# Six-axis handling robot arm

## Who needs it, and why
Press shops and packing lines that run their own robots and pay for their own repairs. They need a floor-mounted arm to tend presses, stack and pack. A stopped arm stops the line, so their fitters must be able to repair it on site.

## Performance
- Payload 10 kg; reach 1650 mm from the base axis to the wrist centre
- Load moments: 22 N m on axes 4 and 5, 9.8 N m on axis 6
- Speed: at least 130°/s on axes 1 and 2, 200°/s on axis 3, 240°/s on the wrist axes
- Total travel: at least 290° at the base, 190° at the shoulder, 140° at the elbow
- Repeatability: ±0.1 mm

## Fit
- Bolts to existing plinths: four M16 on a 300 mm square
- Base, with its connector, within 400 × 500 mm
- Tool face to ISO 9409-1-50-4-M6, with air and signals brought near the tool
- The hand end, held straight, enters a press opening 250 mm wide and 160 mm high, 500 mm deep
- Works from our existing cabinet: 200 V servo drives, 24 V brakes, one size 16B connector
- At most 170 kg, for the customers' hoists

## Service and safety
- Every axis holds its place when power fails
- If a main axis overruns at full speed, a mechanical stop catches it and only small parts need renewing
- Changing a drive or a battery must not lose the axis zeros for good
- Dusty indoor halls: IP50

## Making and price
- 300 a year; a middle-priced product
- We are a small machine builder with a machine shop and sheet-metal work
- Large permanent dies can't be paid for at this volume, and we can't grind gear teeth

# The design

## What the load asks of each axis

The 22 N m on axis 5 is 10 kg held 224 mm from the wrist centre. With a flange at 110 mm, the load sits 114 mm beyond it. The links are 170 mm to the shoulder, 730 mm of upper arm, a 140 mm elbow offset and 740 mm of forearm. Reach is 170 + 730 + √(740² + 140²) = 1653 mm.

I estimate 23 kg for the upper arm, 20 for the elbow, 13 for the forearm and 4 for the wrist. At full stretch the shoulder holds 9.81 × (23×0.36 + 20×0.77 + 13×1.27 + 4×1.53 + 10×1.70) ≈ 620 N m. The elbow holds about 200 N m. The controller limits the tool to 10 m/s².

## Where the motors go

| Choice | Taken | Alternative, and why it loses |
|---|---|---|
| Elbow drive | Motor and reducer at the elbow: 9.7 kg × 0.73 m × 9.81 = 69 N m more on the shoulder | Parallel link from the turret: over 140° of travel it comes within 20° of its dead line, with a third of its leverage left |
| Shoulder | Arm on one side, carried by the reducer's bearing | Forked arm: the 266 mm motor fills the far side, so the second cheek would have to stand outside it |
| Wrist drives | Two 200 W motors in the fork's root, with belts: 12 N m on the elbow | Nested shafts from behind the elbow: they fill the tube that carries the leads |
| Base leads | Through a hollow reducer | Outside loop: it must follow 330° of turn round the base |

The shoulder needs no balancer, as its drive holds 620 N m within its rating.

## Drives

| Axis | Motor, total ratio | Needed, N m | Rated / peak, N m | Speed |
|---|---|---|---|---|
| J1 | 2 kW, 110 | 535 while accelerating | 490 / 1225 | 163°/s |
| J2 | 2 kW, 153 | 620 holding | 780 / 1960 | 148°/s |
| J3 | 1 kW, 105 | 200 holding | 267 / 801 | 223°/s |
| J4 | 400 W, 66.7 | 24 | 39 / 98 | 270°/s |
| J5 | 200 W, 66.7 | 24 | 25 / 56 | 270°/s |
| J6 | 200 W, 50 | 9.8 | 16 / 34 | 360°/s |

J1's need is about 100 kg m² × 10 m/s² / 1.87 m. A 1 kW motor on J2 would give 3.18 × 153 × 0.8 = 389 N m, too little to hold the arm. J4 and J5 carry about 2 N m of the wrist's own weight besides the load.

J1 to J3 use cycloidal reducers and J4 to J6 strain wave units. J1's 23:78 gear pair stands ahead of its reducer. Its 0.08 mm of tooth play is therefore divided by 32.54 and comes to 0.06 mm at the load.

The J4 unit is size 32 for the sake of its bearing. I estimate a tilt of 280 N m against 313 rated, and the drive limits its torque. J1's bearing sees about 1300 N m against 1764.

## A hand that enters the press

The J5 and J6 motors lie across the fork, 180 and 260 mm behind the wrist axis. One belt runs outside each cheek. The J5 belt drives a reducer in the near cheek. The J6 belt drives a cross shaft and a mitre pair to a reducer in the nose. Over its covers the fork is 224 mm wide and about 137 mm high. The tube behind it is Ø84.

## Catching an overrun

At 148°/s the stretched arm brings about 72 kg m² × 2.58² / 2 = 240 J to the shoulder stop. The J2 motor's rotor, 2.0 kg and 65 mm across at 395 rad/s, can add about 80 J through its reducer. The elbow brings about 110 J. Steel blocks carry rubber wedges of 36 and 13 cm³, whose faces point to the joint axis and so meet cast lugs flat. I expect about 50 and 27 kN at the end of the stroke from the links alone; a drop test must show what the rotor adds. Contact comes 1° past J2's travel and 1.5 to 2° past J3's.

J1 has only a seat for a stop, with an M12 thread and two dowel holes, because each cell sets its own safe swing. A stop on this seat can't yet catch the arm at full speed.

## Pieces

| Pieces | Material | Process |
|---|---|---|
| Base | cast iron | sand cast, machined |
| Turret, upper arm, elbow housing, rear cover, forearm, wrist body | aluminium A356 | sand cast, machined |
| Centre gear, pinion | 16MnCr5 | turned, hobbed, hardened; flanks ground outside |
| J4 shaft and hub, cable tube, cartridge, cross shaft, bevel stub, tool flange | steel C45 | turned |
| Pulleys, J4 ring, nose and support caps | aluminium 6061 | turned |
| Guide tube, shaft guard; guide bushes | aluminium 6061; acetal | sawn tube; turned |
| Stop blocks; zero pointer | 42CrMo4 at J2, C45 at J3; C45 | milled |
| Buffer pads; rear gasket | NBR | sawn from strip; laser-cut |
| Plates, brackets, washers | S235; DC01 for the battery bracket; 42CrMo4 for the pinion washer | laser-cut, bent where needed |
| Wrist covers | ABS | vacuum-formed |
| Conduit clamps; liners | PA6; EPDM | injection moulded; pressed |
| Junction board | FR4 | etched and populated |

Sand patterns suit 300 sets a year and allow cored boxes. The upper arm is one such box with walls of nominally 8 mm. It has at least 1.2° of draft outside, four core openings of 28 mm and 2 mm or more to machine off at each seat. The base is iron because it doesn't move and its mass costs no torque. Only the small clamps justify an injection mould.

Motors, reducers, belts, mitre gears, bearings, seals and connectors are bought.

## Leads

Fourteen leads and tubes enter at the rear of the base. All but the air tube come through the one connector, and all pass the J1 tube's 39 mm bore. Ten go on in a 40 mm conduit outside the upper arm, since input gears fill the centres of the J2 and J3 reducers. Four pass through the hollow J4 shaft to the wrist motors. An air outlet and a tool socket sit on the elbow's front.

## Assembly and repair

The turret, with its reducer, goes on the base first. The J1 motor, J2 drive and upper arm follow. Elbow and forearm are built on benches and bolted on, and the J5 and J6 motors then go into the fork. The conduit, connector plate and covers come last.

Each belt motor comes out through a window on its slotted plate. Setting pins on J2 to J5, and a 5 mm key on J1 and J6, restore the zeros after a repair. Two encoder cells feed through separate diodes, so one holds the counts while the other is changed.

## Check against the brief

- **Payload and wrist moments:** met by the drives table, except on J5. Its 24 of 25 N m rests on an estimated wrist mass, so it isn't shown; the wrist must be weighed and J5's mean torque over a cycle worked out before release.
- **Reach:** met, 1653 mm for 1650.
- **Speeds:** met, 163 and 148°/s for 130, 223 for 200 and at least 270 for 240; J3 needs the most, 3900 rpm of the motor's 5000.
- **Travel:** met, 330°, 215° and 160° for 290°, 190° and 140°.
- **Repeatability:** to be tested.
- **Plinth and tool face:** met, four 18 mm holes on a 300 mm square; four M6 on a 50 mm circle, with a 63 mm rim and a 31.5 mm pilot.
- **Base envelope:** met, 360 × 451 mm for 400 × 500 over the connector's levers, without the cabinet's plug. The buyer must say whether that has to fit into the 49 mm left.
- **Press opening:** met, 224 × 137 mm for 250 × 160, and no larger for 616 mm behind the tool face.
- **Cabinet:** voltages and 16B connector met. Whether its drives give J1 and J2 33 A peak, read these encoders and share the pin layout must be asked of the buyer.
- **Air and signals near the tool:** missed. They end on the elbow, 730 mm behind the tool face, so each gripper needs its own hose and lead along the forearm. Before release, the air tube and signal lead must run on to outlets on the fork, with a loop that follows J4's 360° and a path along the fork that fits the press opening.
- **Mass:** met by estimate, 150 kg for 170; to be weighed.
- **Holding without power:** to be tested. Every motor has a brake; J2's must hold 620 / 153 = 4.1 N m.
- **Overrun:** missed. J1 has no stop, and one that the user bolts to its seat can't be trusted to catch the arm at full speed, so an overrun could swing the arm into someone. The J2 stop puts at least 50 kN × 0.137 m = 6.9 kN m through J1's bearing, which is rated for 3.5 for a moment. It also slows the arm at 6900 / 72 = 96 rad/s², so a stretched 10 kg load puts 10 × 1.70 × 0.224 × 96 = 366 N m on J5, whose drive peaks at 56. The J2 reducer's own bearing takes most of the 50 kN as a side load. The J1 bearing and every reducer from the shoulder on must be inspected after such a crash and may need renewing. Before release, every robot must therefore get a J1 stop, and J1 to J3 need pads that crush at an even force, over a stroke that keeps the J1 bearing and all reducers within their momentary ratings. That may use up the spare travel of 40°, 25° and 20°. J1's seat isn't enough for such a stop. The arm brings 100 × 2.84² / 2 = 405 J, or 20 kN if it is caught evenly over 20 mm. The pads of the lifting eyes pass only about 7 mm inside the tip of the turret's nose, so a stop could bear on about 100 mm² of it, at 200 MPa, and the casting yields at about 170. The post would also bring 20 kN × 0.08 m = 1.6 kN m to the base's 9 mm roof. Nose, post and roof must be sized together with the stop.
- **Repair on site:** to be tried. Each brake comes off with its motor, so the links must be slung or propped first.
- **Zeros after repair:** met; the pins and key find each axis again, and the second cell keeps the counts.
- **IP50:** to be tested.
- **Making:** met; sand patterns need no large dies, and the gear flanks are ground outside.
- **Price:** not costed; drives and castings must be quoted for 300 a year.

The model doesn't have the changes needed before release yet: its air tube and signal lead still end on the elbow, J1 has only the seat for a stop, and J2 and J3 still have rubber wedges instead of pads that crush.

Two more weak spots remain. The conduit bends to its limit of 100 mm at J2's backward end, which leaves no margin; ending J2's travel sooner would give some. At J1's peak torque I estimate 65 to 70 MPa in the upper arm, against about 60 that the casting bears endlessly. That peak is therefore kept for emergency stops; how many of them the arm bears must still be worked out.

design.py (build123d, millimetres) builds the pieces and their assembly, and ends with product, the parts list, where each made piece names the folder of its shop programs. Its other words: bodies: what moves as one, the first standing still; joins: how the copies of a body hold; joints: a tree, each at 0 in the pose drawn; couples: gears, screws, belts and cables; cables: drawn only; order: each copy with the way it comes from, and how far; show: about six seconds of the product at work; stands: false if it is held, hung or bolted down; mounted: what a wall, door or bench holds; yearly: how many are made in a year; spec: the ratings, loads, sizes and flows of such a product; drives: what moves each axis; tools: tool points with their payload. Part 1 of 5:

FILE: design.py
"""Six-axis handling robot: 10 kg at a reach of 1650."""

import functools
import math
from collections import namedtuple

from build123d import *


# ---- Axes and pose
SHOULDER_X, SHOULDER_Z = 170, 510
UPPER_ARM, ELBOW_OFFSET, FOREARM, HAND = 730, 140, 740, 110
LEAN, RISE = 12, 24
RANGES = {"J1": (-165, 165), "J2": (-70, 145), "J3": (-78, 82), "J4": (-180, 180), "J5": (-115, 115), "J6": (-360, 360)}  # from the upright arm and the level forearm
# The buffers meet their lugs at -71 and 146 on J2, and at -79.5 and 84 on J3. The other axes have only the controller's limits.
# J3 ends below where a wrist cover would come to the turret, and above just past the stretched arm, which is at 79.
POSE = {"J2": -LEAN, "J3": RISE - LEAN}

# ---- General
STOCK, DRAFT, BLEND, LEAD_IN = 2, 1.2, 3, 0.5
EDGE = 0.4  # the castings' cut edges and the mouths of their holes are broken so far where a hand meets them
DIP = 1  # the chamfer mill's point runs so far beside and under the chamfer that it cuts
SLIP, EASY, PRESS = 0.04, 0.1, 0.02  # off the diameter of a spigot that is pushed in by hand, and of one in a casting; interference of a bearing ring
CORD, GLAND_CHAMFER = 1.5, 2.1  # an O-ring lies in the chamfer of each greased bore
PITCH = {3: 0.5, 4: 0.7, 5: 0.8, 6: 1, 8: 1.25, 10: 1.5, 12: 1.75}
CLEAR = {3: 3.4, 4: 4.5, 5: 5.5, 6: 6.6, 8: 9, 10: 11}
HEAD = {3: 5.5, 4: 7, 5: 8.5, 6: 10, 8: 13, 10: 16}
COUNTERBORE = {3: 6, 4: 8, 5: 9.5, 6: 11, 8: 14, 10: 17.5}
HEX_KEY = {3: 2.5, 4: 3, 5: 4, 6: 5, 8: 6, 10: 8}
THREAD = {3: 8, 4: 12, 5: 10, 6: 13, 8: 19, 12: 24}  # tapped depth of blind holes
DOWEL_D, DOWEL_L, SMALL_DOWEL_D, SMALL_DOWEL_L, NOSE_DOWEL_L = 8, 16, 3, 12, 24
DIAMOND_PLAY, DIAMOND_LAND, DIAMOND_ANGLE = 0.02, 1.2, 60  # each cycloidal carrier centres on its spigot, and a diamond pin sets only its angle
FLOAT = 0.5  # room along the bore in which an outer ring finds its own place
BONDED = 0.02  # room in the diameter of a seat that centres an outer ring, which retaining compound then holds
BEDDING = 0.16  # room in the diameter of a seat in which a bearing centres itself on its shaft before the retaining compound sets

# ---- Zeros: each axis is at zero when a setting pin passes both its holes (J2 to J5), or a 5 mm key both its slots (J1, J6)
# Every piece between such a hole or slot and its link is dowelled, so the zeros outlast a knock or a repair.
ZERO_PINS, ZERO_PIN_D, ZERO_BOSS = {"J2": (124, 123), "J3": (92, -90)}, 8, (16, 11, 50)  # radius and angle; the boss's length, radius and height
SMALL_PIN_D, J4_ZERO_X, ZERO_SLOT_W, ZERO_SLOT_DEPTH, J6_ZERO_R = 4, 205, 5, 3, (28, 46)

# ---- Stops: a steel wedge carries a rubber wedge, which meets a lug with its whole face
# Run in at full speed with 10 kg, J2 brings 240 J and J3 110 J. A pad takes that in about half its thickness, 5 and 7 degrees, with 50 and 27 kN at the end.
Stop = namedtuple("Stop", "block pad height pad_height screw screws grip thread")  # block and pad: inner and outer radius, and half of the spread
J2_STOP = Stop((115, 159, 3.5), (117, 157, 5.5), 38, 34, 10, [(137, -45), (137, 45)], 8, 25)
J3_STOP = Stop((83, 136, 6.5), (83, 113, 6.5), 23, 20, 8, [(103, 0), (123, 0)], 11, 16)
STOP_FOOT, STOP_FOOT_T = (46, 112, 7, 137), 18  # the J2 block stands with this foot in a fitted pocket: width, length, corner and radius
J3_STOPS = [(48, -1), (108.5, 1)]  # each block's angle on the elbow and the side of its pad; the second, behind the conduit
STOP_SEAT, ABUTMENT, ABUTMENT_H = (84, 130, 7.5), (90, 131, 6.5), 11  # a J3 block stands on a milled seat with its back against a cast abutment
Lug = namedtuple("Lug", "angle inner outer spread gusset")  # the gusset runs out so far behind the lug

# ---- Bought drives
Motor = namedtuple("Motor", "name frame spigot spigot_h pcd screw flange stator brake cap_d cap shaft shaft_l key key_l end plug grams")
SERVO = "AC servo motor {}, 200 V, {} N m at 3000 rpm, 5000 rpm at most, with oil seal, 24 V brake and 17-bit multi-turn encoder"
MOTOR_2000 = Motor(SERVO.format("2 kW", 6.37), 130, 110, 6, 145, 8, 14, 165, 54, 76, 47, 22, 57, 6, 32, 6, 28, 9200)
MOTOR_1000 = Motor(SERVO.format("1 kW", 3.18), 80, 70, 3, 90, 6, 9, 95, 30, 70, 24, 19, 35, 6, 25, 5, 20, 3400)
MOTOR_400 = Motor(SERVO.format("400 W", 1.27), 60, 50, 3, 70, 5, 8, 68, 30, 56, 22, 14, 30, 5, 20, 5, 14, 1500)
MOTOR_200 = MOTOR_400._replace(name=SERVO.format("200 W", 0.64), stator=49, grams=1150)
Cycloid = namedtuple("Cycloid", "name ratio flange seat flange_t pcd count screw body case_l output length bore grams")
J1_UNIT = Cycloid("cycloidal reducer, hollow, size 50C, 32.54 to 1, 490 N m", 32.54, 222, 48, 18, 208, 8, 8, 182, 68, 150, 66, 54, 14600)
J2_UNIT = Cycloid("cycloidal reducer, size 80E, 153 to 1, 784 N m", 153, 222, 42, 18, 204, 16, 8, 190, 65, 160, 78, 42, 13100)
J3_UNIT = Cycloid("cycloidal reducer, size 42N, 105 to 1, 412 N m", 105, 159, 30, 14, 146, 16, 6, 132, 52, 118, 62, 34, 6300)
CASE_START, FACE_RING = 6, 60
SLEEVE_D, SLEEVE_BORE, SLEEVE_FLANGE, SLEEVE_TOP, SLEEVE_PCD = 70, 52, 92, 80, 78
INPUT_END = 8  # the input gear ends this far inside the output face
JACK_HOLES, JACK_D = 33.75, 8  # two opposite holes in the flange of the J2 case, from this angle
Wave = namedtuple("Wave", "name flange flange_t pcd screw body depth face length bore shaft output out_pcd out_count out_screw end end_pcd grams")
WAVE = "strain wave reducer with crossed roller bearing and output spigot, size {}, 50 to 1, {} N m, hollow shaft {}"
J4_UNIT = Wave(WAVE.format(32, 76, 29), 138, 12, 125, 5, 113, 32, 24, 62, 29, 35, 80, 62, 8, 6, 42, 35.5, (2300, 680, 220))
J5_UNIT = Wave(WAVE.format(20, 25, 21), 95, 8, 84, 3, 74, 25.5, 19, 51.5, 21, 26, 62, 46, 8, 4, 34, 27.5, (938, 276, 120))
J6_UNIT = Wave(WAVE.format(17, 16, 19), 84, 7, 74, 3, 64, 28.5, 20, 56.5, 19, 24, 54, 40, 12, 3, 32, 25.5, (680, 200, 120))
WAVE_RATIO, WAVE_SCREWS = 50, 12
B6804, B6805, B6808, B6812, B6902 = (20, 32, 7), (25, 37, 7), (40, 52, 7), (60, 78, 10), (15, 28, 7)
J1_SEAL, CROSS_SEAL = (45, 62, 8), (18, 28, 7)  # DIN 3760
SMALL_KEY, SMALL_KEY_L, SHALLOW_SEAT = 4, 12, 1.5  # DIN 6885; it lies shallow in the hollow J4 shaft
SPIGOT_CORD = 2.5  # the J3 motor's spigot is short, so its O-ring lies under its face

# ---- Base
FOOT, FOOT_T, FOOT_R = 360, 19, 12
ANCHOR_SQUARE, ANCHOR_D = 300, 18  # for M16
ANCHOR_SPOT, ANCHOR_SPOT_DEPTH = 40, 2
CONE_D, LEDGE_D, LEDGE_Z, NECK_D, NECK_TOP, BASE_WALL = 305, 246, 200, 240, 271, 9
RIB_ANGLES, RIB_TOP, RIB_REACH, RIB_T = (30, 60), 112, 198, 16
BOX_BACK, BOX_W, BOX_LOW, BOX_TOP = -232, 186, 16, 198
POST_X, POST_D, POST_TOP = -182, 60, 244
POST_DOWELS = 38  # they key the user's J1 stop
DRAIN_ANGLE, DRAIN_D, DRAIN_Z, DRAIN_RING = 100, 6, 229, 9  # the J1 grease leaves through carrier and deck
EARTH_X, EARTH_Z, EARTH_SPOT, EARTH_LAND, LUG_T, LUG_L, LUG_TUBE = -193, 167, 3.5, 12, 1.7, 20, 5.5
EARTH_WASHER, EARTH_NUT = (6.4, 11, 0.7), (6, 10, 5.2)  # DIN 6798, ISO 4032
DECK_LOW, DECK_TOP, DECK_HOLE, DECK_FACING, NECK_BORE, J1_FACE, J1_BOLT_PCD = 219, 241, 94, 146, 226, 238, 124
HATCH_W, HATCH_H, HATCH_Z = 132, 138, 107
PANEL_W, PANEL_H, PANEL_T, PANEL_RIM = 168, 176, 4.76, 9
SOCKET_Z, SOCKET_FLANGE, SOCKET_CUTOUT, SOCKET_HOLES, SOCKET_H = 98, (43, 113), (35, 82), (32, 103), 27  # housing of size 16B
AIR_INLET = (-46, 56)
SHELF_Y, SHELF_L, SHELF_H, SHELF_FOOT, SHELF_T, SHELF_R = 22, 84, 120, 26, 1.52, 2  # battery bracket
CELL_D, CELL_L, CELL_X, CELL_Z = 18.5, 50.5, (26, 58), -28  # ER18505
TIE_W, TIE_T, HARNESS_D, HARNESS_X = 4.8, 1.2, 38, 76
BOARD, BOARD_T, BOARD_HOLES, BOARD_AT, STANDOFF = (60, 40), 1.6, (52, 32), (44, 34), 8
CELL_HEADERS, HEADER_PITCH, HEADER_H = [(-14, 11), (14, 11)], 2.5, 7  # JST XH
OUT_HEADER, OUT_PITCH, OUT_H = (0, -12), 2, 6  # JST PH, so that no cell's plug fits the encoders' socket

# ---- Turret
DRUM_D, DRUM_LOW, DRUM_TOP = 256, 273, 353
EAR_X, EAR_Y, EAR_Z, EAR_W = 73, 117, 285, 28
BLOCK_EAR_Z = 322  # the far front eye stands on the motor block, where its sling passes the motor
DRUM_NOTCH, DRUM_NOTCH_Y = (48, 12, 4, -46, DRUM_TOP + 2), -98
J1_MODULE, J1_TEETH, PINION_TEETH, GEAR_FACE, BACKLASH, J1_MOTOR_ANGLE = 2, 78, 23, 16, 0.04, 69
# A gear shop grinds the flanks of both J1 gears after hardening; they are hobbed to size here
J1_MOTOR_Z, MOTOR_BLOCK_LOW, PINION_HOLE, PINION_L, PINION_HUB = 378, 300, 60, 51, 36
PINION_WASHER_T = 3.04  # thick and of toughened steel, as it bridges the pinion's bore
GEAR_ROOM, GEAR_ROOM_Z, J1_BEARING_Z, TUBE_EXIT = 226, (312, 340), 336, 50
TUBE_BORE, TUBE_TOP, TUBE_FLANGE, TUBE_PCD, TUBE_FLANGE_T = 39, 386, 90, 78, 6
HOUSING_D, PEDESTAL_Y, STRUT_Y = 226, (-54, 6), -36
J2_MOTOR_Y, J2_PAD_D, J2_ROOM, J2_ROOM_Y = 8, 188, 168, -18
PEDESTAL = [(80, 345), (68, 402), (56, 440), (75, 470), (200, 470), (216, 400), (176, 362), (174, 331), (105, 331), (105, 345)]
STRUT = [(80, 570), (-71, 434), (-76, 345), (-46, 345), (-42, 408), (42, 456), (70, 400), (110, 400), (110, 540)]
NOSE_LUG = [(115, 268), (153, 268), (153, 285), (147, 291), (153, 335), (115, 335)]
J2_LUGS, LUG_Y, LUG_WEB = [Lug(183.5, 114, 159, 8, 22), Lug(-78.5, 114, 159, 8, -17)], -92, 100  # each is webbed to the housing from that radius
GLAND_AT, BRACKET_Y, BRACKET_T, BRACKET_LOW, BRACKET_LIP = (-120, 413), -52, 3.04, 362, 22
BRACKET_LEG, BRACKET_R, GLAND_HOLE = (-131, -80), 27, 40.5
BRACKET_SEAT = (70, 62, 7, -79, 400)
BRACKET_SCREWS = [(-59, 390), (-59, 412)]
LEAD_X, LEAD_Z, LEAD_STACK, LEAD_POST, LEAD_EAR, LEAD_SLOT = -100, 32, (28, 9), (40, 55), 7, (6, 3.5)  # the J1 and J2 leads are tied here, from the middle of the motor's flange

# ---- Upper arm
OUTPUT_Y = -100  # both reducers' output faces
ARM_IN, ARM_PARTING, ARM_SHOULDER, ARM_OUT, ARM_BEVEL = -96, -109, -122, -172, 27
HUB_R, TOP_R, FLANK_R, ARM_WALL = 94, 77, 1980, 8
HUB_POCKET_R, HUB_POCKET = 78, [(74, 20), (59, 95), (40, 124)]
TOP_POCKET, TOP_PAD_R, TOP_RIB_W, TOP_WELL = [(33, -89), (49, -61), (57, -15), (57, 100)], 63, 38, -136
RAMPS = [[(-142, -120), (-142, 108), (-176, 148), (-176, -120)], [(-176, 628), (-143, 672), (-143, 840), (-176, 840)]]  # the rims fall toward each hub
RAMP_BLEND = 80
HUB_FLOOR, TOP_FLOOR, HUB_RECESS, HUB_RECESS_DEPTH, ARM_SEAT_Y = -141, -142, 144, 12, -115.5
HUB_PAD_R, HUB_WELL = 90, -137
J3_OUTLET_X = -11  # the grease that is pumped in beside each motor leaves through the hub, behind the conduit
J2_CLUSTER = [(62, -29), (62, -12), (62, 12), (62, 29), (48, -20), (48, 20)]  # radius and angle
J3_CLUSTER = [(43, -21), (43, 0), (43, 21)]
ARM_ROOM, ARM_ROOM_R = (178, 629), 12  # it begins well clear of the lower ramp
ARM_WINDOWS, ARM_WINDOW_D, WINDOW_RIM = (225, 285, 505, 565), 28, (50, 7)  # the core stands in rimmed holes clear of the waist
J3_LUGS, J3_LUG_Y = [(Lug(222, 82, 114, 10, 28), ARM_SHOULDER), (Lug(-61, 82, 114, 10, -20), ARM_PARTING)], -73  # with the root of each
CLAMP_Z, CLAMP_L, CLAMP_W, CLAMP_SCREWS, CLAMP_EAR, CLAMP_WALL, CLAMP_SEAT = (160, 611), 84, 27, 63, 16, 3.2, -170
CLAMP_CORNER, SHUT_OFF = 4, 3  # the halves of the mould shut on each other across the clamp's ends, which lean so many degrees
CONDUIT_D, CONDUIT_LIFT, LIMITER, CLAMP_THREAD = 40, 36, (5.3, 7.5, 4), 17
LINER_L, LINER_WALL, LINER_FITTED, CLAMP_LIP = 18, 2.7, 2.2, 1  # a rubber liner lies between two lips in each clamp, and is squeezed on to the conduit
LINER_HOLES = [(-14, 9, 11), (0, 8, 9), (14, 9, 11)]  # place and diameter; they keep its walls even

# ---- Elbow housing: x along the forearm, z up from J3
ELBOW_BACK, ELBOW_FRONT, ELBOW_LOW, ELBOW_TOP = -56, 121, 65, 257
ELBOW_HALF, ELBOW_NARROW, ELBOW_SLOPE, ELBOW_WALL = 68, 58, (165, 210), 7  # the sides draw in between these radii about J3
BARREL_R, CHIN, J4_BOSS_END, J4_RING_D = 81, (137, 75), 154, J4_UNIT.flange
TOP_BOSS_X, TOP_BOSS_D, TOP_BOSS_Z = (3, 87), 24, 276
MARK_PAD, MARK_Y, MARK_AT, MARK = (128, 143, 36, 82), -72, (129, 140), (20, 11, 0.5)
ROUND_BOSS, ROUND_BOSS_Y, SPARE_BOSS = (127, 116), -75.5, (14, 118)
CHIN_POCKET, CHIN_FLOOR = [(86, 2), (128, 75), (106, 91), (66, 56), (80, 32)], -64
ENTRY_AT, ENTRY_D, ENTRY_BORE, ENTRY_PCD, ENTRY_FLANGE_T, ENTRY_H, ENTRY_GRIP = (10, 205), 68, 36, 58, 6, 20, 14
STOP_BOSS, STOP_BOSS_Y = (84, 60, 14, 86, 94), -42  # it backs the stop inside
J3_MOTOR_Y, J3_PAD_R, J3_ROOM, J3_ROOM_Y, J3_FACING = 4, 61, 122, -18, 166
CARRIER_ROOM, CARRIER_ROOM_Y = 124, -34  # milled, 3 clear of the turning carrier and 4 past its end
BULKHEAD, BELT_ROOM, BELT_ROOM_Z, CABLE_WINDOW, J4_CORE_D = (-18, -6), (94, 152), 162, (30, 24), 80
WINDOW_AT, WRIST_PLUG, WRIST_FLANGE, WRIST_PLUG_SCREWS, WRIST_SOCKET_Z, WRIST_PLUG_Z = (-20, 101), (26, 20), (50, 24, 2), 42, (-4, 14), (4, 24, 30)  # the wrist leads unplug here to free the J4 belt
J4_SEAT, J4_BORE_DEPTH, J4_THREAD, RING_DOWEL_ANGLE = 177, 11, 12, 150
SERVICES, SERVICE_X, J3_GLANDS = [(-40, 234), (-40, 210)], 120, [(62, 102), (92, 102)]
LID, LID_Z, LID_H, LID_WALL, LID_SCREWS, LID_SEAT = (112, 180), 160, 30, 4, (60, 166), 7
GASKET_T, GASKET_FITTED = 1.5, 1.2
POINTER, POINTER_T, POINTER_X, POINTER_Y, POINTER_SCREWS = (52, 23), 8, 157, -67, (163, 172)
POINTER_BORE = SMALL_DOWEL_D + 0.02  # the pointer slips over both its dowels
POINTER_DOWELS, POINTER_STEP = (170, 15), (176, 3)  # their place and spacing; from the step on it stands 5 clear of the cast collar
END_WASHER_D, WASHER_T = 32, 1.9
SHAFT_D, SHAFT_BORE, GUIDE_D, GUIDE_WALL, FLANGE_T, BUSH_D, BUSH_LIP, BUSH_PRESS, GLUE = 28, 20, 18, 1, 4, 23, 2.5, 0.1, 0.05
GUARD_D, GUARD_END, GUARD_BOSS = 34, 128, (48, 10)  # a fixed tube keeps the elbow's leads off the J4 shaft
STAY_FOOT, STAY_DROP, STAY_LEG, STAY_SCREWS, STAY_THREAD, STAY_TIE, WRIST_BUNDLE = (18, 50), 26, (30, 190), 36, 8.5, 178, 14.6  # the wrist leads are tied here, and twist from there to the wrist plug

# ---- Belt drives, HTD 5M
BELT_PITCH, BELT_W, BELT_BACK, BELT_LAND, BELT_TOOTH = 5, 9, 1.17, 0.57, 2
SMALL_TEETH, LARGE_TEETH, GROOVE_W, GROOVE_DEPTH = 24, 32, 3.3, 2.2
BELT_TEETH = {"J4": 54, "J5": 100, "J6": 128}
PULLEY_START, TEETH_START, TEETH_W, PULLEY_RIM, PULLEY_HUB, WASHER_D = 4, 19, 11.5, 2, 26, 44  # from the motor's flange
SET_SCREW_Z, J4_PULLEY_HUB = 10, 38
PLATE, PLATE_T, PLATE_SLOTS, PLATE_TRAVEL, PLATE_WASHER = (90, 64), 6.35, (78, 44), 4, (5.3, 10, 1)
WINDOW, WINDOW_NOTCH = (64, 68), (45, 32)

# ---- Forearm: x as in the elbow
COLLAR_D, COLLAR, TUBE_D, TUBE_WALL = 130, (200, 234), 84, 7
HUB_D, HUB_END, HUB_PCD, HUB_GRIP, COLLAR_SINK = 116, 215, 104, 7.5, 13.44
COLLAR_PORT = (226, 195, 5, 6)  # a small blind hole in its rim: place, angle, diameter and depth
FORK_L, FORK_R, FORK_HALF, SLOT_HALF, SLOT_X, SLOT_R = 267, 67, 78, 44, 604, 20
LIP_STOCK, COVER_PLAY = 1.5, 0.25
LIP_H, RECESS_R, RECESS_Y, MOTOR_LAND, DEEP_X, CHEEK_LAND, ROOT_HALF, ROOT_WALL = 10, 56.5, 71, 69, 625, 51.5, 60, 7
COVER_H, COVER_T, COVER_GAP, COVER_DRAFT, COVER_EDGE, COVER_SCREW_X, COVER_SCREW_Z = 34, 3, 0.4, 10, 9, (-115, 0, 115), 5

# ---- Wrist: x toward the tool, from the wrist centre
WRIST_R, WRIST_HALF, NOSE_D, J6_SEAT = 47, 42, 98, 78
TOOL_RIM = 6.5  # the rim on which a tool centres stands clear of the nose cap
WRIST_PILOT, PILOT_BOSS, CROSS_BORE, CROSS_FLOOR, GEAR_BORE = 2.5, (70, 1), 54, -31.5, 46
FACE_SEALS, SEAL_GROOVE = (34, 54), (2.1, 1.2)  # two O-rings on the J5 output face, inside and outside its screws: their bores, and the grooves' width and depth
MITRE_MODULE, MITRE_TEETH, MITRE_FACE, MITRE_MOUNT, MITRE_HUB, MITRE_BORE, MITRE_KEY_Z, SHIM_T = 1.5, 25, 7.5, 34, 30, 12, 27, 1
MITRE_WASHER = (5.3, 15, 3)  # thick, as it bridges the gear's bore
CARTRIDGE, CARTRIDGE_FLANGE, CARTRIDGE_PCD, SUPPORT_Y, SPACER_D = (35, 72), 72, 64, 50, 19
TOOL_D, TOOL_PILOT, TOOL_PILOT_DEPTH, TOOL_PCD, TOOL_DOWEL, TOOL_THREAD = 63, 31.5, 6, 50, 6, 8  # ISO 9409-1-50-4-M6


# ---- Planes and patterns; a plane's normal points out of the face
def top(z, x=0, y=0):
    return Plane((x, y, z), (1, 0, 0), (0, 0, 1))


def under(z, x=0, y=0):
    return Plane((x, y, z), (1, 0, 0), (0, 0, -1))


def near(y, x=0, z=0):
    return Plane((x, y, z), (1, 0, 0), (0, -1, 0))


def far(y, x=0, z=0):
    return Plane((x, y, z), (1, 0, 0), (0, 1, 0))


def front(x, y=0, z=0):
    return Plane((x, y, z), (0, 1, 0), (1, 0, 0))


def back(x, y=0, z=0):
    return Plane((x, y, z), (0, 1, 0), (-1, 0, 0))


def polar(radius, angle):
    return radius * math.cos(math.radians(angle)), radius * math.sin(math.radians(angle))


def circle_of(count, pcd, start=0):
    return [polar(pcd / 2, start + 360 * k / count) for k in range(count)]


def corners_of(width, height):
    return [(a * width / 2, b * height / 2) for a, b in ((1, 1), (-1, 1), (-1, -1), (1, -1))]


def clusters_of(cluster, start):
    return [polar(radius, start + 120 * k + angle) for k in range(3) for radius, angle in cluster]


def on(plane, points=((0, 0),)):
    return [plane.location * Pos(x, y) for x, y in points]


def raised(places, height):
    return [place * Pos(0, 0, height) for place in places]


def within(frame, places):
    return [frame * place for place in places]


def mirrored(half):
    return [*half, *((-x, y) for x, y in half[::-1] if x)]


def pitch_radius(teeth):
    return teeth * BELT_PITCH / (2 * math.pi)


def belt_centres(teeth, driven):
    """The distance between the pulleys at which a belt of so many teeth is taut."""
    r1, r2, distance = pitch_radius(SMALL_TEETH), pitch_radius(driven), 100
    for _ in range(20):
        slant = math.asin((r2 - r1) / distance)
        distance = (teeth * BELT_PITCH - math.pi * (r1 + r2) - 2 * slant * (r2 - r1)) / (2 * math.cos(slant))
    return distance


def input_end(unit):
    return unit.face + 1 - unit.length


# ---- Sizes that follow
SLOPE = math.tan(math.radians(DRAFT))
J1_MOTOR_AT = polar(J1_MODULE * (J1_TEETH + PINION_TEETH) / 2, J1_MOTOR_ANGLE)
J1_SEAT, GEAR_Z = J1_FACE + J1_UNIT.seat, J1_FACE + SLEEVE_TOP
J1_SHOULDER = J1_BEARING_Z + B6812[2] + FLOAT
J1_SEAL_Z = J1_SHOULDER + 2
J2_SEAT, J3_SEAT = OUTPUT_Y + J2_UNIT.seat, OUTPUT_Y + J3_UNIT.seat
DRIVEN_TEETH = {"J4": LARGE_TEETH, "J5": LARGE_TEETH, "J6": SMALL_TEETH}
CENTRES = {axis: belt_centres(teeth, DRIVEN_TEETH[axis]) for axis, teeth in BELT_TEETH.items()}
J4_FACE, J4_INPUT = J4_SEAT + J4_UNIT.face, J4_SEAT + input_end(J4_UNIT)
PULLEY_END = TEETH_START + TEETH_W
GUIDE_END, GUIDE_START = BULKHEAD[0] - PULLEY_END, HUB_END + B6804[2]
SHAFT_END, GUARD_START = GUIDE_END + B6804[2] + FLOAT, BULKHEAD[0] + B6805[2] + 2 * FLOAT
CONDUIT_Y, CAP_END = CLAMP_SEAT - CONDUIT_LIFT, HAND - TOOL_RIM
BLOCK_FACE = J1_MOTOR_AT[1] + MOTOR_2000.frame / 2 + 2
MITRE_PITCH, MITRE_SLANT = MITRE_MODULE * MITRE_TEETH / 2, math.sqrt(0.5)
MITRE_TAPER = 1 - MITRE_FACE * MITRE_SLANT / MITRE_PITCH
MITRE_NOSE = (MITRE_PITCH + 1.8 * MITRE_MODULE * MITRE_SLANT) * MITRE_TAPER
FORK_X, LIP_R = FOREARM - FORK_L / 2, FORK_R - COVER_T - COVER_PLAY
J5_SEAT = CHEEK_LAND + J5_UNIT.flange_t
J5_INPUT = J5_SEAT - input_end(J5_UNIT)
J6_FACE, J6_INPUT, CAP_START = J6_SEAT + J6_UNIT.face, J6_SEAT + input_end(J6_UNIT), J6_SEAT + J6_UNIT.flange_t
NOSE_DOWEL_DEPTH = (NOSE_DOWEL_L - J6_UNIT.flange_t) / 2
ARM_FRAME = Pos(SHOULDER_X, 0, SHOULDER_Z) * Rot(0, -LEAN, 0)
ELBOW_FRAME = ARM_FRAME * Pos(0, 0, UPPER_ARM) * Rot(0, LEAN - RISE, 0)
FOREARM_FRAME = ELBOW_FRAME * Pos(0, 0, ELBOW_OFFSET)
WRIST_FRAME = FOREARM_FRAME * Pos(FOREARM, 0, 0)

# ---- Seats and holes, each in the coordinates of its piece
ANCHORS = on(top(FOOT_T), corners_of(ANCHOR_SQUARE, ANCHOR_SQUARE))
BASE_DOWELS = on(under(0), [(0, side * (FOOT / 2 - 14)) for side in (1, -1)])
J1_BOLTS, J1_DOWEL = circle_of(9, J1_BOLT_PCD), [(-J1_BOLT_PCD / 2, 0)]
DECK_HOLES = on(under(DECK_LOW), J1_BOLTS)
PANEL_POINTS = [(x, y) for x, y in [(a * (PANEL_W / 2 - PANEL_RIM), b * (PANEL_H / 2 - PANEL_RIM)) for a in (-1, 0, 1) for b in (-1, 0, 1)] if x or y]
PANEL_SEAT = Plane((BOX_BACK, 0, HATCH_Z), (0, -1, 0), (-1, 0, 0))
PANEL_HOLES = on(PANEL_SEAT, PANEL_POINTS)
ANCHOR_MOUTHS = raised(ANCHORS, -ANCHOR_SPOT_DEPTH) + on(under(0), corners_of(ANCHOR_SQUARE, ANCHOR_SQUARE))
FOOT_BORE, POST_FACE_D = CONE_D - 34, POST_D - 3
POST_DOWEL_HOLES = on(top(POST_TOP, POST_X), [(0, side * POST_DOWELS / 2) for side in (1, -1)])
DRAIN_POINT, DRAIN_L = [polar(J1_BOLT_PCD / 2, DRAIN_ANGLE)], (NECK_D - J1_BOLT_PCD + DRAIN_D) / 2
J1_DRAIN = Rot(0, 0, DRAIN_ANGLE) * front(NECK_D / 2 - 0.2, 0, DRAIN_Z).location
EARTH_HOLE = near(EARTH_SPOT - BOX_W / 2, EARTH_X, EARTH_Z)
BOX_INSIDE = BOX_W / 2 - BASE_WALL - 2
SOCKET_POINTS = [(x, y + SOCKET_Z - HATCH_Z) for x, y in corners_of(*SOCKET_HOLES)]
SHELF_POINTS = [(-SHELF_Y - SHELF_FOOT + 9, side * (SHELF_H / 2 - 15)) for side in (1, -1)]
BOARD_POINTS = [(BOARD_AT[0] + x, BOARD_AT[1] + y) for x, y in corners_of(*BOARD_HOLES)]
TIE_SLOTS = [(x + side * (CELL_D + TIE_T) / 2, CELL_Z) for x in CELL_X for side in (1, -1)]
TIE_SLOT = (2 * TIE_T, TIE_W + TIE_T)
HARNESS_SLOTS = [(HARNESS_X, SOCKET_Z - HATCH_Z + side * (HARNESS_D + TIE_T) / 2) for side in (1, -1)]
J1_CASE_HOLES = on(under(J1_SEAT), circle_of(J1_UNIT.count, J1_UNIT.pcd, 180 / J1_UNIT.count))
J1_MOTOR_HOLES = on(top(J1_MOTOR_Z, *J1_MOTOR_AT), circle_of(4, MOTOR_2000.pcd, 45))
J2_CASE_HOLES = on(near(J2_SEAT, SHOULDER_X, SHOULDER_Z), circle_of(J2_UNIT.count, J2_UNIT.pcd))
J2_MOTOR_HOLES = on(far(J2_MOTOR_Y, SHOULDER_X, SHOULDER_Z), circle_of(4, MOTOR_2000.pcd, 45))
EAR_PADS = [*on(near(-EAR_Y, 0, EAR_Z), [(EAR_X, 0), (-EAR_X, 0)]), *on(far(EAR_Y, -EAR_X, EAR_Z))]
EAR_HOLES = EAR_PADS + on(far(BLOCK_FACE, EAR_X, BLOCK_EAR_Z))
LEAD_SCREWS = circle_of(4, MOTOR_2000.pcd, 45)[1:3]
LEAD_SLOTS = [(0, LEAD_Z + side * (LEAD_STACK[0] + LEAD_SLOT[1]) / 2) for side in (1, -1)]
BRACKET_HOLES = on(near(BRACKET_Y), BRACKET_SCREWS)
J1_GREASE = on(top(DRUM_TOP), [(-82, -8), (-13, -82)])
J2_GREASE = on(far(J2_MOTOR_Y, SHOULDER_X, SHOULDER_Z), [(0, -75), (75, 0)])
J3_GREASE = on(far(J3_MOTOR_Y), [(-52, 0), (0, 52)])
ARM_DOWEL_R = {"J2": 62, "J3": 43}
J2_HUB_HOLES = on(near(ARM_SEAT_Y), clusters_of(J2_CLUSTER, 90))
J3_HUB_HOLES = on(near(ARM_SEAT_Y, 0, UPPER_ARM), clusters_of(J3_CLUSTER, 90))
ARM_DOWELS = on(far(OUTPUT_Y), [(0, ARM_DOWEL_R["J2"]), (0, ARM_DOWEL_R["J3"] - UPPER_ARM)])
CLAMP_POINTS = [(side * CLAMP_SCREWS / 2, 0) for side in (1, -1)]
CLAMP_HOLES = on(near(CLAMP_SEAT), [(x, z) for z in CLAMP_Z for x, _ in CLAMP_POINTS])
J2_STOP_SEAT = Plane((0, ARM_IN, 0), (0, 0, 1), (0, 1, 0))
J3_STOP_SEATS = [Plane(near(J3_SEAT).location * Rot(0, 0, angle)) for angle, _ in J3_STOPS]
J2_STOP_HOLES = on(J2_STOP_SEAT.offset(-STOP_FOOT_T), J2_STOP.screws)
J3_STOP_HOLES = [place for plane in J3_STOP_SEATS for place in on(plane, J3_STOP.screws)]
HUB_OUTLETS = on(near(HUB_FLOOR + HUB_RECESS_DEPTH)) + on(near(TOP_FLOOR, J3_OUTLET_X, UPPER_ARM))
TURRET_ZERO = under(DRUM_LOW).location * Rot(0, 0, 180)
J2_ZERO = on(near(-ZERO_BOSS[2], SHOULDER_X, SHOULDER_Z), [polar(*ZERO_PINS["J2"])])
J3_ZERO = on(near(-ZERO_BOSS[2]), [polar(*ZERO_PINS["J3"])])
ARM_ZEROS = [far(ARM_IN, x, hub + z).location for hub, (x, z) in ((0, polar(*ZERO_PINS["J2"])), (UPPER_ARM, polar(*ZERO_PINS["J3"])))]
J4_ZERO, J5_ZERO = on(near(-COLLAR_D / 2, J4_ZERO_X)), [(CARTRIDGE_PCD / 2, 0)]
BOSS_HOLE = on(near(ROUND_BOSS_Y, *ROUND_BOSS))
J3_CASE_HOLES = on(near(J3_SEAT), circle_of(J3_UNIT.count, J3_UNIT.pcd))
J3_MOTOR_HOLES = on(far(J3_MOTOR_Y), circle_of(4, MOTOR_1000.pcd, 45))
J4_RING_POINTS = circle_of(WAVE_SCREWS, J4_UNIT.pcd, 15)
J4_RING_HOLES = on(front(J4_BOSS_END, 0, ELBOW_OFFSET), J4_RING_POINTS)
RING_DOWEL = [polar(J4_UNIT.pcd / 2, RING_DOWEL_ANGLE)]
RING_DOWEL_HOLE = on(front(J4_BOSS_END, 0, ELBOW_OFFSET), RING_DOWEL)
POINTER_SCREW_POINTS = [(x - POINTER_X, 0) for x in POINTER_SCREWS]
POINTER_DOWEL_POINTS = [(POINTER_DOWELS[0] - POINTER_X, side * POINTER_DOWELS[1] / 2) for side in (1, -1)]
POINTER_SEAT = Plane((POINTER_Y, 0, POINTER_X - J4_BOSS_END), (0, 0, 1), (-1, 0, 0))  # on the J4 ring
ENTRY_SEAT = near(J3_SEAT, *ENTRY_AT)
ENTRY_POINTS, ENTRY_FACE_D = circle_of(4, ENTRY_PCD, 45), ENTRY_D + 0.4  # the boss has draft, and is wider where it is faced
LID_SEAT_PLANE = back(ELBOW_BACK, 0, LID_Z)
TOP_BOSS_HOLES = on(top(TOP_BOSS_Z), [(x, 0) for x in TOP_BOSS_X])
WINDOW_SEAT = back(BULKHEAD[0], *WINDOW_AT)
WRIST_PLUG_POINTS = [(side * WRIST_PLUG_SCREWS / 2, 0) for side in (1, -1)]
SERVICE_HOLES = on(front(SERVICE_X), SERVICES)
KEY_HOLE = far(ELBOW_HALF, BULKHEAD[0] - SET_SCREW_Z, ELBOW_OFFSET)  # for the driver of the J4 set screw
GLAND_HOLES = [far(ELBOW_HALF - 1, x, z).location for x, z in J3_GLANDS]
MOTOR_SEATS = {"J4": back(BULKHEAD[0], 0, ELBOW_OFFSET + CENTRES["J4"]),
               "J5": Plane((FOREARM - CENTRES["J5"], -MOTOR_LAND, 0), (0, 0, -1), (0, -1, 0)),
               "J6": Plane((FOREARM - CENTRES["J6"], MOTOR_LAND, 0), (0, 0, 1), (0, 1, 0))}
PLATE_HOLES = {axis: on(seat, corners_of(*PLATE_SLOTS)) for axis, seat in MOTOR_SEATS.items()}
HUB_POINTS = circle_of(8, HUB_PCD, 22.5)
STAY_POINTS = [(0, side * STAY_SCREWS / 2) for side in (1, -1)]
STAY_SLOTS = [(side * (WRIST_BUNDLE + TIE_T) / 2, STAY_TIE) for side in (1, -1)]
COLLAR_HOLES = on(front(COLLAR[1] - 1.5), HUB_POINTS)
COLLAR_PORT_HOLE = front(COLLAR_PORT[0]).location * Rot(0, 0, COLLAR_PORT[1]) * front(COLLAR_D / 2).location
CHEEKS = [near(-CHEEK_LAND, FOREARM), far(CHEEK_LAND, FOREARM)]
CHEEK_HOLES = [on(cheek, circle_of(WAVE_SCREWS, J5_UNIT.pcd)) for cheek in CHEEKS]
COVER_SEATS = [near(-FORK_HALF, FORK_X), far(FORK_HALF, FORK_X)]
COVER_HOLES = [Rot(0, 0, turn) * Pos(x, FORK_R - COVER_SCREW_Z * math.tan(math.radians(COVER_DRAFT)), COVER_SCREW_Z) * Rot(COVER_DRAFT - 90, 0, 0) for turn in (0, 180) for x in COVER_SCREW_X]
LIP_HOLES = [place for seat in COVER_SEATS for place in within(seat.location, raised(COVER_HOLES, -COVER_T))]
J5_FACE = near(WRIST_PILOT - WRIST_HALF - PILOT_BOSS[1])
WRIST_HOLES = on(far(CROSS_FLOOR), circle_of(J5_UNIT.out_count, J5_UNIT.out_pcd))
WRIST_GREASE = on(top(WRIST_R - 0.6)) + on(under(0.6 - WRIST_R))
CARTRIDGE_POINTS = circle_of(6, CARTRIDGE_PCD, 30)
CAP_DOWEL, CARTRIDGE_DOWEL = [polar(J5_UNIT.pcd / 2, 180 / WAVE_SCREWS)], [polar(CARTRIDGE_PCD / 2, 180)]
NOSE_DOWEL, *NOSE_POINTS = circle_of(WAVE_SCREWS, J6_UNIT.pcd, 75)  # the dowel passes one of the holes in the reducer's flange
TOOL_MOUNT_POINTS = [p for p in circle_of(J6_UNIT.out_count, J6_UNIT.out_pcd) if abs(p[1]) > 1]
TOOL_POINTS, TOOL_DOWEL_POINT = circle_of(4, TOOL_PCD, 45), [(TOOL_PCD / 2, 0)]
TOOLING_D = 9  # holes by which a casting is screwed down for machining
J3_TOOLING = J3_CASE_HOLES[8::2]
ARM_TOOLING = on(near(ARM_OUT), [(0, z) for z in ARM_WINDOWS])
ARM_WINDOW_MOUTHS = on(far(ARM_IN), [(0, -z) for z in ARM_WINDOWS])
J2_HUB_MOUTHS, J3_HUB_MOUTHS = raised(J2_HUB_HOLES, ARM_SEAT_Y - HUB_FLOOR - HUB_RECESS_DEPTH), raised(J3_HUB_HOLES, ARM_SEAT_Y - TOP_FLOOR)
J3_TOOLING_EXITS = [place * under(J3_SEAT + STOCK - J3_MOTOR_Y).location for place in J3_TOOLING]
J2_ZERO_EXIT, J3_ZERO_EXIT = ([place * under(-ZERO_BOSS[2]).location for place in places] for places in (J2_ZERO, J3_ZERO))

# ---- Half sections of the turned pieces: (diameter, height) and, where a corner is broken, its chamfer
C = LEAD_IN
CABLE_TUBE = [(TUBE_BORE, -TUBE_FLANGE_T, 1.5), (TUBE_FLANGE, -TUBE_FLANGE_T, C), (TUBE_FLANGE, 0, C), (J1_UNIT.bore - SLIP, 0), (J1_UNIT.bore - SLIP, 6, C),
              (J1_SEAL[0], 6), (J1_SEAL[0], TUBE_TOP - J1_FACE, 1), (TUBE_BORE, TUBE_TOP - J1_FACE, 1)]
GEAR_D, PINION_D = J1_MODULE * (J1_TEETH + 2), J1_MODULE * (PINION_TEETH + 2)
GEAR_HUB_Z = J1_BEARING_Z - GEAR_Z
CENTRE_GEAR = [(TUBE_EXIT, -4, C), (SLEEVE_BORE + 8 - SLIP, -4, C), (SLEEVE_BORE + 8 - SLIP, 0), (GEAR_D, 0, C), (GEAR_D, GEAR_FACE, C), (B6812[0] + 5, GEAR_FACE),
               (B6812[0] + 5, GEAR_HUB_Z), (B6812[0] + PRESS, GEAR_HUB_Z), (B6812[0] + PRESS, GEAR_HUB_Z + B6812[2], C), (TUBE_EXIT, GEAR_HUB_Z + B6812[2], C)]
PINION = [(MOTOR_2000.shaft + 0.02, 0, C), (PINION_HUB, 0, C), (PINION_HUB, PINION_L - GEAR_FACE - 2), (PINION_D, PINION_L - GEAR_FACE - 2, C), (PINION_D, PINION_L, C), (MOTOR_2000.shaft + 0.02, PINION_L, C)]
RING_L = J4_SEAT - J4_BOSS_END
J4_RING = [(J4_UNIT.body + SLIP, 0, C), (J4_RING_D, 0, 1), (J4_RING_D, RING_L, C), (J4_UNIT.body + SLIP, RING_L, C)]
HUB_T = HUB_END - J4_FACE
STAY_HOLES = within(Rot(0, 0, 90), on(top(HUB_T), STAY_POINTS))
J4_HUB = [(GUIDE_D + GLUE, 2, C), (J4_UNIT.shaft + 3, 2), (J4_UNIT.shaft + 3, 0), (J4_UNIT.output + 0.02, 0), (J4_UNIT.output + 0.02, -2, C), (HUB_D - EASY, -2, C), (HUB_D - EASY, HUB_T, C), (GUIDE_D + GLUE, HUB_T, C)]
GUIDE_BORE, BUSH_BORE = GUIDE_D - 2 * GUIDE_WALL, GUIDE_D - BUSH_PRESS
# The thin bush swells as it is pressed on the tube, and then fills the bearing's bore.
GUIDE_BUSH = [(BUSH_BORE, -B6804[2], 0.3), (B6804[0] - SLIP, -B6804[2], 0.3), (B6804[0] - SLIP, 0), (BUSH_D, 0), (BUSH_D, BUSH_LIP, 0.3), (GUIDE_BORE + 3, BUSH_LIP), (GUIDE_BORE + 1, BUSH_LIP - 1),
              (GUIDE_BORE, C), (GUIDE_BORE, 0), (BUSH_BORE, 0)]
SHAFT_L, JOURNAL_Z, PULLEY_SEAT = J4_INPUT - SHAFT_END, J4_INPUT - BULKHEAD[0] - B6805[2], B6805[0] - 0.02
J4_SHAFT = [(SHAFT_BORE, -3, C), (J4_UNIT.bore - SLIP, -3, C), (J4_UNIT.bore - SLIP, 0), (J4_UNIT.end, 0, 0.3), (J4_UNIT.end, FLANGE_T, 0.3), (SHAFT_D, FLANGE_T), (SHAFT_D, JOURNAL_Z),
            (B6805[0] + PRESS / 2, JOURNAL_Z), (B6805[0] + PRESS / 2, JOURNAL_Z + B6805[2] - 0.2), (PULLEY_SEAT, JOURNAL_Z + B6805[2]), (PULLEY_SEAT, SHAFT_L, C), (SHAFT_BORE, SHAFT_L, C)]
J4_KEY_Z = JOURNAL_Z + B6805[2] + SET_SCREW_Z
SMALL_D, LARGE_D = (round(2 * (pitch_radius(teeth) - BELT_LAND), 2) for teeth in (SMALL_TEETH, LARGE_TEETH))
RIM_Z = TEETH_START - PULLEY_RIM
SMALL_PULLEY = [(MOTOR_400.shaft + 0.02, PULLEY_START, C), (PULLEY_HUB, PULLEY_START, C), (PULLEY_HUB, RIM_Z), (WASHER_D, RIM_Z, 0.3), (WASHER_D, TEETH_START, 0.3), (SMALL_D, TEETH_START),
                (SMALL_D, PULLEY_END), (MOTOR_400.shaft + 0.02, PULLEY_END, C)]

J4_PULLEY = [(B6805[0] + 0.02, 0, 0.3), (SHAFT_D, 0), (SHAFT_D, 1), (J4_PULLEY_HUB, 1, C), (J4_PULLEY_HUB, RIM_Z), (LARGE_D + 5, RIM_Z, 0.3), (LARGE_D + 5, TEETH_START, 0.3), (LARGE_D, TEETH_START),
             (LARGE_D, PULLEY_END), (B6804[1] + BONDED, PULLEY_END, C), (B6804[1] + BONDED, PULLEY_END - B6804[2]), (B6805[0] + 0.02, PULLEY_END - B6804[2])]
J5_TEETH_Z = MOTOR_LAND + TEETH_START - J5_INPUT
J5_PULLEY = [(18, 0), (J5_UNIT.end + 0.02, 0), (J5_UNIT.end + 0.02, J5_TEETH_Z - PULLEY_RIM, C), (LARGE_D + 5, J5_TEETH_Z - PULLEY_RIM, 0.3), (LARGE_D + 5, J5_TEETH_Z, 0.3), (LARGE_D, J5_TEETH_Z),
             (LARGE_D, J5_TEETH_Z + TEETH_W), (36, J5_TEETH_Z + TEETH_W, C), (36, FLANGE_T), (18, FLANGE_T)]
CARTRIDGE_FACE, CROSS_SEAT, SUPPORT_SEAT = WRIST_HALF + 6, B6902[1] + BONDED, B6808[1] + SLIP
SEAL_START = CARTRIDGE[1] - CROSS_SEAL[2]
CROSS_BEARINGS = (CARTRIDGE[0], SEAL_START - 1 - B6902[2])
CROSS_SHOULDER = CROSS_BEARINGS[1] - FLOAT  # the bearing at the mitre gear locates the shaft; the other finds its place from the spacer
BEVEL_CARTRIDGE = [(CROSS_SEAT, CARTRIDGE[0], C), (CROSS_BORE - SLIP, CARTRIDGE[0], C), (CROSS_BORE - SLIP, WRIST_HALF), (CARTRIDGE_FLANGE, WRIST_HALF, 0.3), (CARTRIDGE_FLANGE, CARTRIDGE_FACE, 0.3),
                   (B6808[0] + 3, CARTRIDGE_FACE), (B6808[0] + 3, SUPPORT_Y), (B6808[0] + PRESS, SUPPORT_Y), (B6808[0] + PRESS, CARTRIDGE[1], C), (CROSS_SEAT, CARTRIDGE[1], 1), (CROSS_SEAT, CROSS_SHOULDER),
                   (B6902[1] - 3, CROSS_SHOULDER), (B6902[1] - 3, CARTRIDGE[0] + B6902[2]), (CROSS_SEAT, CARTRIDGE[0] + B6902[2])]
SUPPORT_CAP = [(SUPPORT_SEAT, SUPPORT_Y - 1, C), (J5_UNIT.body - SLIP, SUPPORT_Y - 1, C), (J5_UNIT.body - SLIP, CHEEK_LAND), (J5_UNIT.flange, CHEEK_LAND, C), (J5_UNIT.flange, J5_SEAT, C),
               (B6808[1] - 4, J5_SEAT, C), (B6808[1] - 4, SUPPORT_Y + B6808[2] + FLOAT), (SUPPORT_SEAT, SUPPORT_Y + B6808[2] + FLOAT)]
GEAR_SEAT, SHAFT_TIP, CROSS_END = MITRE_MOUNT + SHIM_T, 16, MOTOR_LAND + MOTOR_400.shaft_l
SEAL_COLLAR = (CROSS_BEARINGS[1] + B6902[2], MOTOR_LAND + PULLEY_START)
CROSS_SHAFT = [(0, SHAFT_TIP), (MITRE_BORE - 0.02, SHAFT_TIP, C), (MITRE_BORE - 0.02, GEAR_SEAT + C), (B6902[0], GEAR_SEAT + C, C), (B6902[0], SEAL_COLLAR[0]), (CROSS_SEAL[0], SEAL_COLLAR[0]),
               (CROSS_SEAL[0], SEAL_COLLAR[1], C), (MOTOR_400.shaft, SEAL_COLLAR[1]), (MOTOR_400.shaft, CROSS_END, C), (0, CROSS_END)]
BEVEL_STUB = [(0, SHAFT_TIP), (MITRE_BORE - 0.02, SHAFT_TIP, C), (MITRE_BORE - 0.02, GEAR_SEAT), (18, GEAR_SEAT), (18, J6_INPUT - FLANGE_T), (J6_UNIT.end, J6_INPUT - FLANGE_T, 0.3),
              (J6_UNIT.end, J6_INPUT, 0.3), (J6_UNIT.bore - SLIP, J6_INPUT), (J6_UNIT.bore - SLIP, J6_INPUT + 4, C), (0, J6_INPUT + 4)]
CAP_SEAT = CAP_START + 11
NOSE_CAP = [(J6_UNIT.body + 0.1, CAP_START, C), (J6_UNIT.flange, CAP_START, 0.3), (J6_UNIT.flange, CAP_END, 4), (J6_UNIT.body + 0.1, CAP_END, 0.3)]
TOOL_SEAT = J6_FACE + 5
TOOL_FLANGE = [(0, J6_FACE + 2), (J6_UNIT.shaft + 3, J6_FACE + 2), (J6_UNIT.shaft + 3, J6_FACE), (J6_UNIT.output + 0.02, J6_FACE), (J6_UNIT.output + 0.02, J6_FACE - 2, C), (TOOL_D - 0.02, J6_FACE - 2, C),
               (TOOL_D - 0.02, HAND, C), (TOOL_PILOT + 0.01, HAND, 0.3), (TOOL_PILOT + 0.01, HAND - TOOL_PILOT_DEPTH), (0, HAND - TOOL_PILOT_DEPTH)]
FLAT_DEPTH, FLAT_L = 0.5, 8  # for a set screw
KEY_DEPTH, KEYWAY = 0.6, 0.47  # shares of the key's height: the seat in the shaft, the way in the hub
DEEP_KEYWAY = KEYWAY + KEY_DEPTH - SHALLOW_SEAT / SMALL_KEY


# ---- Features
def half_section(rows):
    """Radius and height of each corner, with the chamfers drawn."""
    points = []
    for k, row in enumerate(rows):
        here = Vector(row[0] / 2, row[1])
        for other in (rows[k - 1], rows[(k + 1) % len(rows)]) if len(row) > 2 else (None,):
            point = here + (Vector(other[0] / 2, other[1]) - here).normalized() * row[2] if other else here
            points.append((point.X, point.Y))
    return points


def revolved(rows):
    with BuildPart() as body:
        with BuildSketch(Plane.XZ):
            Polygon(*half_section(rows), align=None)
        revolve(axis=Axis.Z)
    return body.part


def rod(d, low, high, tip=None):
    return revolved([(0, low), (d, low), (d if tip is None else tip, high), (0, high)])


def sleeve(bore, d, low, high):
    return revolved([(bore, low), (d, low), (d, high), (bore, high)])


def plain(d, depth, above=1):
    return rod(d, -depth, above)


def seat(d, depth, lead_in=LEAD_IN, above=1):
    """A bore with its lead-in."""
    return revolved([(0, -depth), (d, -depth), (d, -lead_in), (d + 2 * lead_in, 0), (d + 2 * lead_in, above), (0, above)])


def hole_break(d):
    """Breaks the edge of a hole."""
    return seat(d, 2 * EDGE, EDGE)


def boss_break(d):
    """Breaks the edge of a round boss."""
    return revolved([(d - 4 * EDGE, EDGE), (d + 2 * EDGE, EDGE), (d + 2 * EDGE, -2 * EDGE)])


def tapped(d, depth=None):
    """A blind thread, drilled two pitches deeper."""
    depth, core = depth or THREAD[d], round(d - PITCH[d] + 0.01, 1)
    drilled = depth + 2 * PITCH[d]
    return revolved([(0, -drilled - core / 2 * math.tan(math.radians(20))), (core, -drilled), (core, -depth), (d, -depth), (d, 1), (0, 1)])


def drill_hole(d, depth):
    return revolved([(0, -depth - d / 2 * math.tan(math.radians(31))), (d, -depth), (d, 1), (0, 1)])


def reamed(d, depth):
    return revolved([(0, -depth - 1 - (d - 0.2) / 2 * math.tan(math.radians(20))), (d - 0.2, -depth - 1), (d - 0.2, -depth), (d, -depth), (d, 1), (0, 1)])


def counterbored(d, grip, above):
    """Its origin lies under the screw's head."""
    return revolved([(0, -grip - 1), (CLEAR[d], -grip - 1), (CLEAR[d], 0), (COUNTERBORE[d], 0), (COUNTERBORE[d], above), (0, above)])


def put(places, shape, mode=Mode.ADD):
    with Locations(*(on(places) if isinstance(places, Plane) else places)):
        add(shape, mode=mode)


def cut(places, shape):
    put(places, shape, Mode.SUBTRACT)


def rounded(points, radius):
    with BuildSketch() as shape:
        Polygon(*points, align=None)
        if radius:
            fillet(shape.vertices(), radius)
    return Face(shape.sketch.face().outer_wire()) if shape.sketch.face().normal_at().Z > 0 else -shape.sketch.face()


def oblong(width, height, radius, x=0, y=0):
    return rounded([(x + a, y + b) for a, b in corners_of(width, height)], radius)


def prism(outline, low, high, taper=0):
    """The outline, drawn at height low and narrowing toward high by the draft."""
    with BuildPart() as body:
        extrude(Pos(0, 0, low) * outline, amount=abs(high - low), dir=(0, 0, math.copysign(1, high - low)), taper=taper if high > low else 0)
    if high < low and taper:
        return prism(outline, -low, -high, taper).mirror(Plane.XY)
    return body.part


def softened(body, way, radius):
    """Rounds the edges of the face that looks that way."""
    return body.fillet(radius, body.faces().sort_by(Axis((0, 0, 0), way))[-1].edges())


def blend(builder, radius, where=lambda edge: True):
    """Fillets the inside corners that the last feature has made."""
    fillet(builder.edges(Select.NEW).filter_by(where), radius)


def face_on(body, plane):
    """The largest face that lies on the plane."""
    return body.faces().filter_by(plane).filter_by(lambda face: plane.contains(face.center(), 0.01)).sort_by(SortBy.AREA)[-1]


def break_edges(builder, plane, where=lambda edge: True):
    """Sweeps the chamfer mill's point along the outline of the face on that plane."""
    face, vee, cuts = face_on(builder, plane), rounded([(DIP, -DIP - EDGE), (2 * (DIP + EDGE), EDGE), (-2 * EDGE, EDGE)], 0), []
    for edge in face.outer_wire().edges().filter_by(lambda edge: edge.length > 2 * EDGE and where(edge)):
        outward = (edge % 0).cross(plane.z_dir) * (-1 if face.is_inside(edge @ 0.5 + (edge % 0.5).cross(plane.z_dir) * EDGE) else 1)
        cuts.append(sweep(Plane(edge @ 0, outward, outward.cross(plane.z_dir)) * vee, edge, mode=Mode.PRIVATE))
    add(cuts, mode=Mode.SUBTRACT)


def stadium(length, radius, x=0):
    with BuildSketch() as shape:
        with Locations((x, 0)):
            SlotCenterToCenter(length, 2 * radius)
    return shape.sketch.face()


def wedge(inner, outer, spread, corner=0, inset=0, longer=0):
    """Its flanks point to the origin, or lie so far inside of that; one of them may be moved outward."""
    half = [(x, x * math.tan(math.radians(spread)) - inset / math.cos(math.radians(spread))) for x in (inner + inset, outer - inset)]
    return rounded([*((x, y + max(longer, 0)) for x, y in half), *((x, min(longer, 0) - y) for x, y in half[::-1])], corner)


def lug_foot(lug, inner=None):
    return Rot(0, 0, lug.angle) * wedge(inner or lug.inner, lug.outer, lug.spread, BLEND, longer=lug.gusset)


def gusseted(lug, low, high):
    """It stands on its foot; the back slopes, and the other sides have draft."""
    head = Rot(0, 0, lug.angle) * wedge(lug.inner, lug.outer, lug.spread, BLEND, abs(high - low) * SLOPE)
    return loft([Pos(0, 0, low) * lug_foot(lug), Pos(0, 0, high) * head], ruled=True, mode=Mode.PRIVATE)


def stop_clearing(side):
    """What is milled away for a J3 block; one edge is the face of its abutment."""
    inner, outer, spread = J3_STOP.block
    return Rot(0, 0, -side * spread) * oblong(outer - inner + 22, 46, 7, (inner + outer) / 2, side * 23)


def seal_groove(bore):
    """Its inner and outer diameter."""
    return bore + CORD - SEAL_GROOVE[0], bore + CORD + SEAL_GROOVE[0]


def zero_boss(axis):
    (radius, angle), (length, end, height) = ZERO_PINS[axis], ZERO_BOSS
    return prism(Rot(0, 0, angle) * stadium(length, end, radius - length / 2), 0, height, DRAFT)


def zero_slot(inner, outer):
    """It runs outward along y."""
    return Rot(0, 0, 90) * stadium(outer - inner, ZERO_SLOT_W / 2, (inner + outer) / 2)


def flared(outline, low, high, angle):
    """A pocket whose floor is the outline and whose walls open by the draft."""
    mouth = Face(outline.outer_wire().offset_2d((high - low) * math.tan(math.radians(angle))))
    return softened(prism(mouth, high, low, angle), (0, 0, -1), 3)


def motor_window(less=0):
    """The way through which a 60 frame motor passes with its plugs."""
    (across, along), (reach, notch) = WINDOW, WINDOW_NOTCH
    half = [(reach - less, notch / 2 - less), (across / 2 - less, notch / 2 - less), (across / 2 - less, along / 2 - less), (less - across / 2, along / 2 - less)]
    return rounded([*half, *((x, -y) for x, y in half[::-1])], 5.5)


def plate_seat():
    return oblong(PLATE[0] + 2, PLATE[1] + PLATE_TRAVEL + 2, 7)
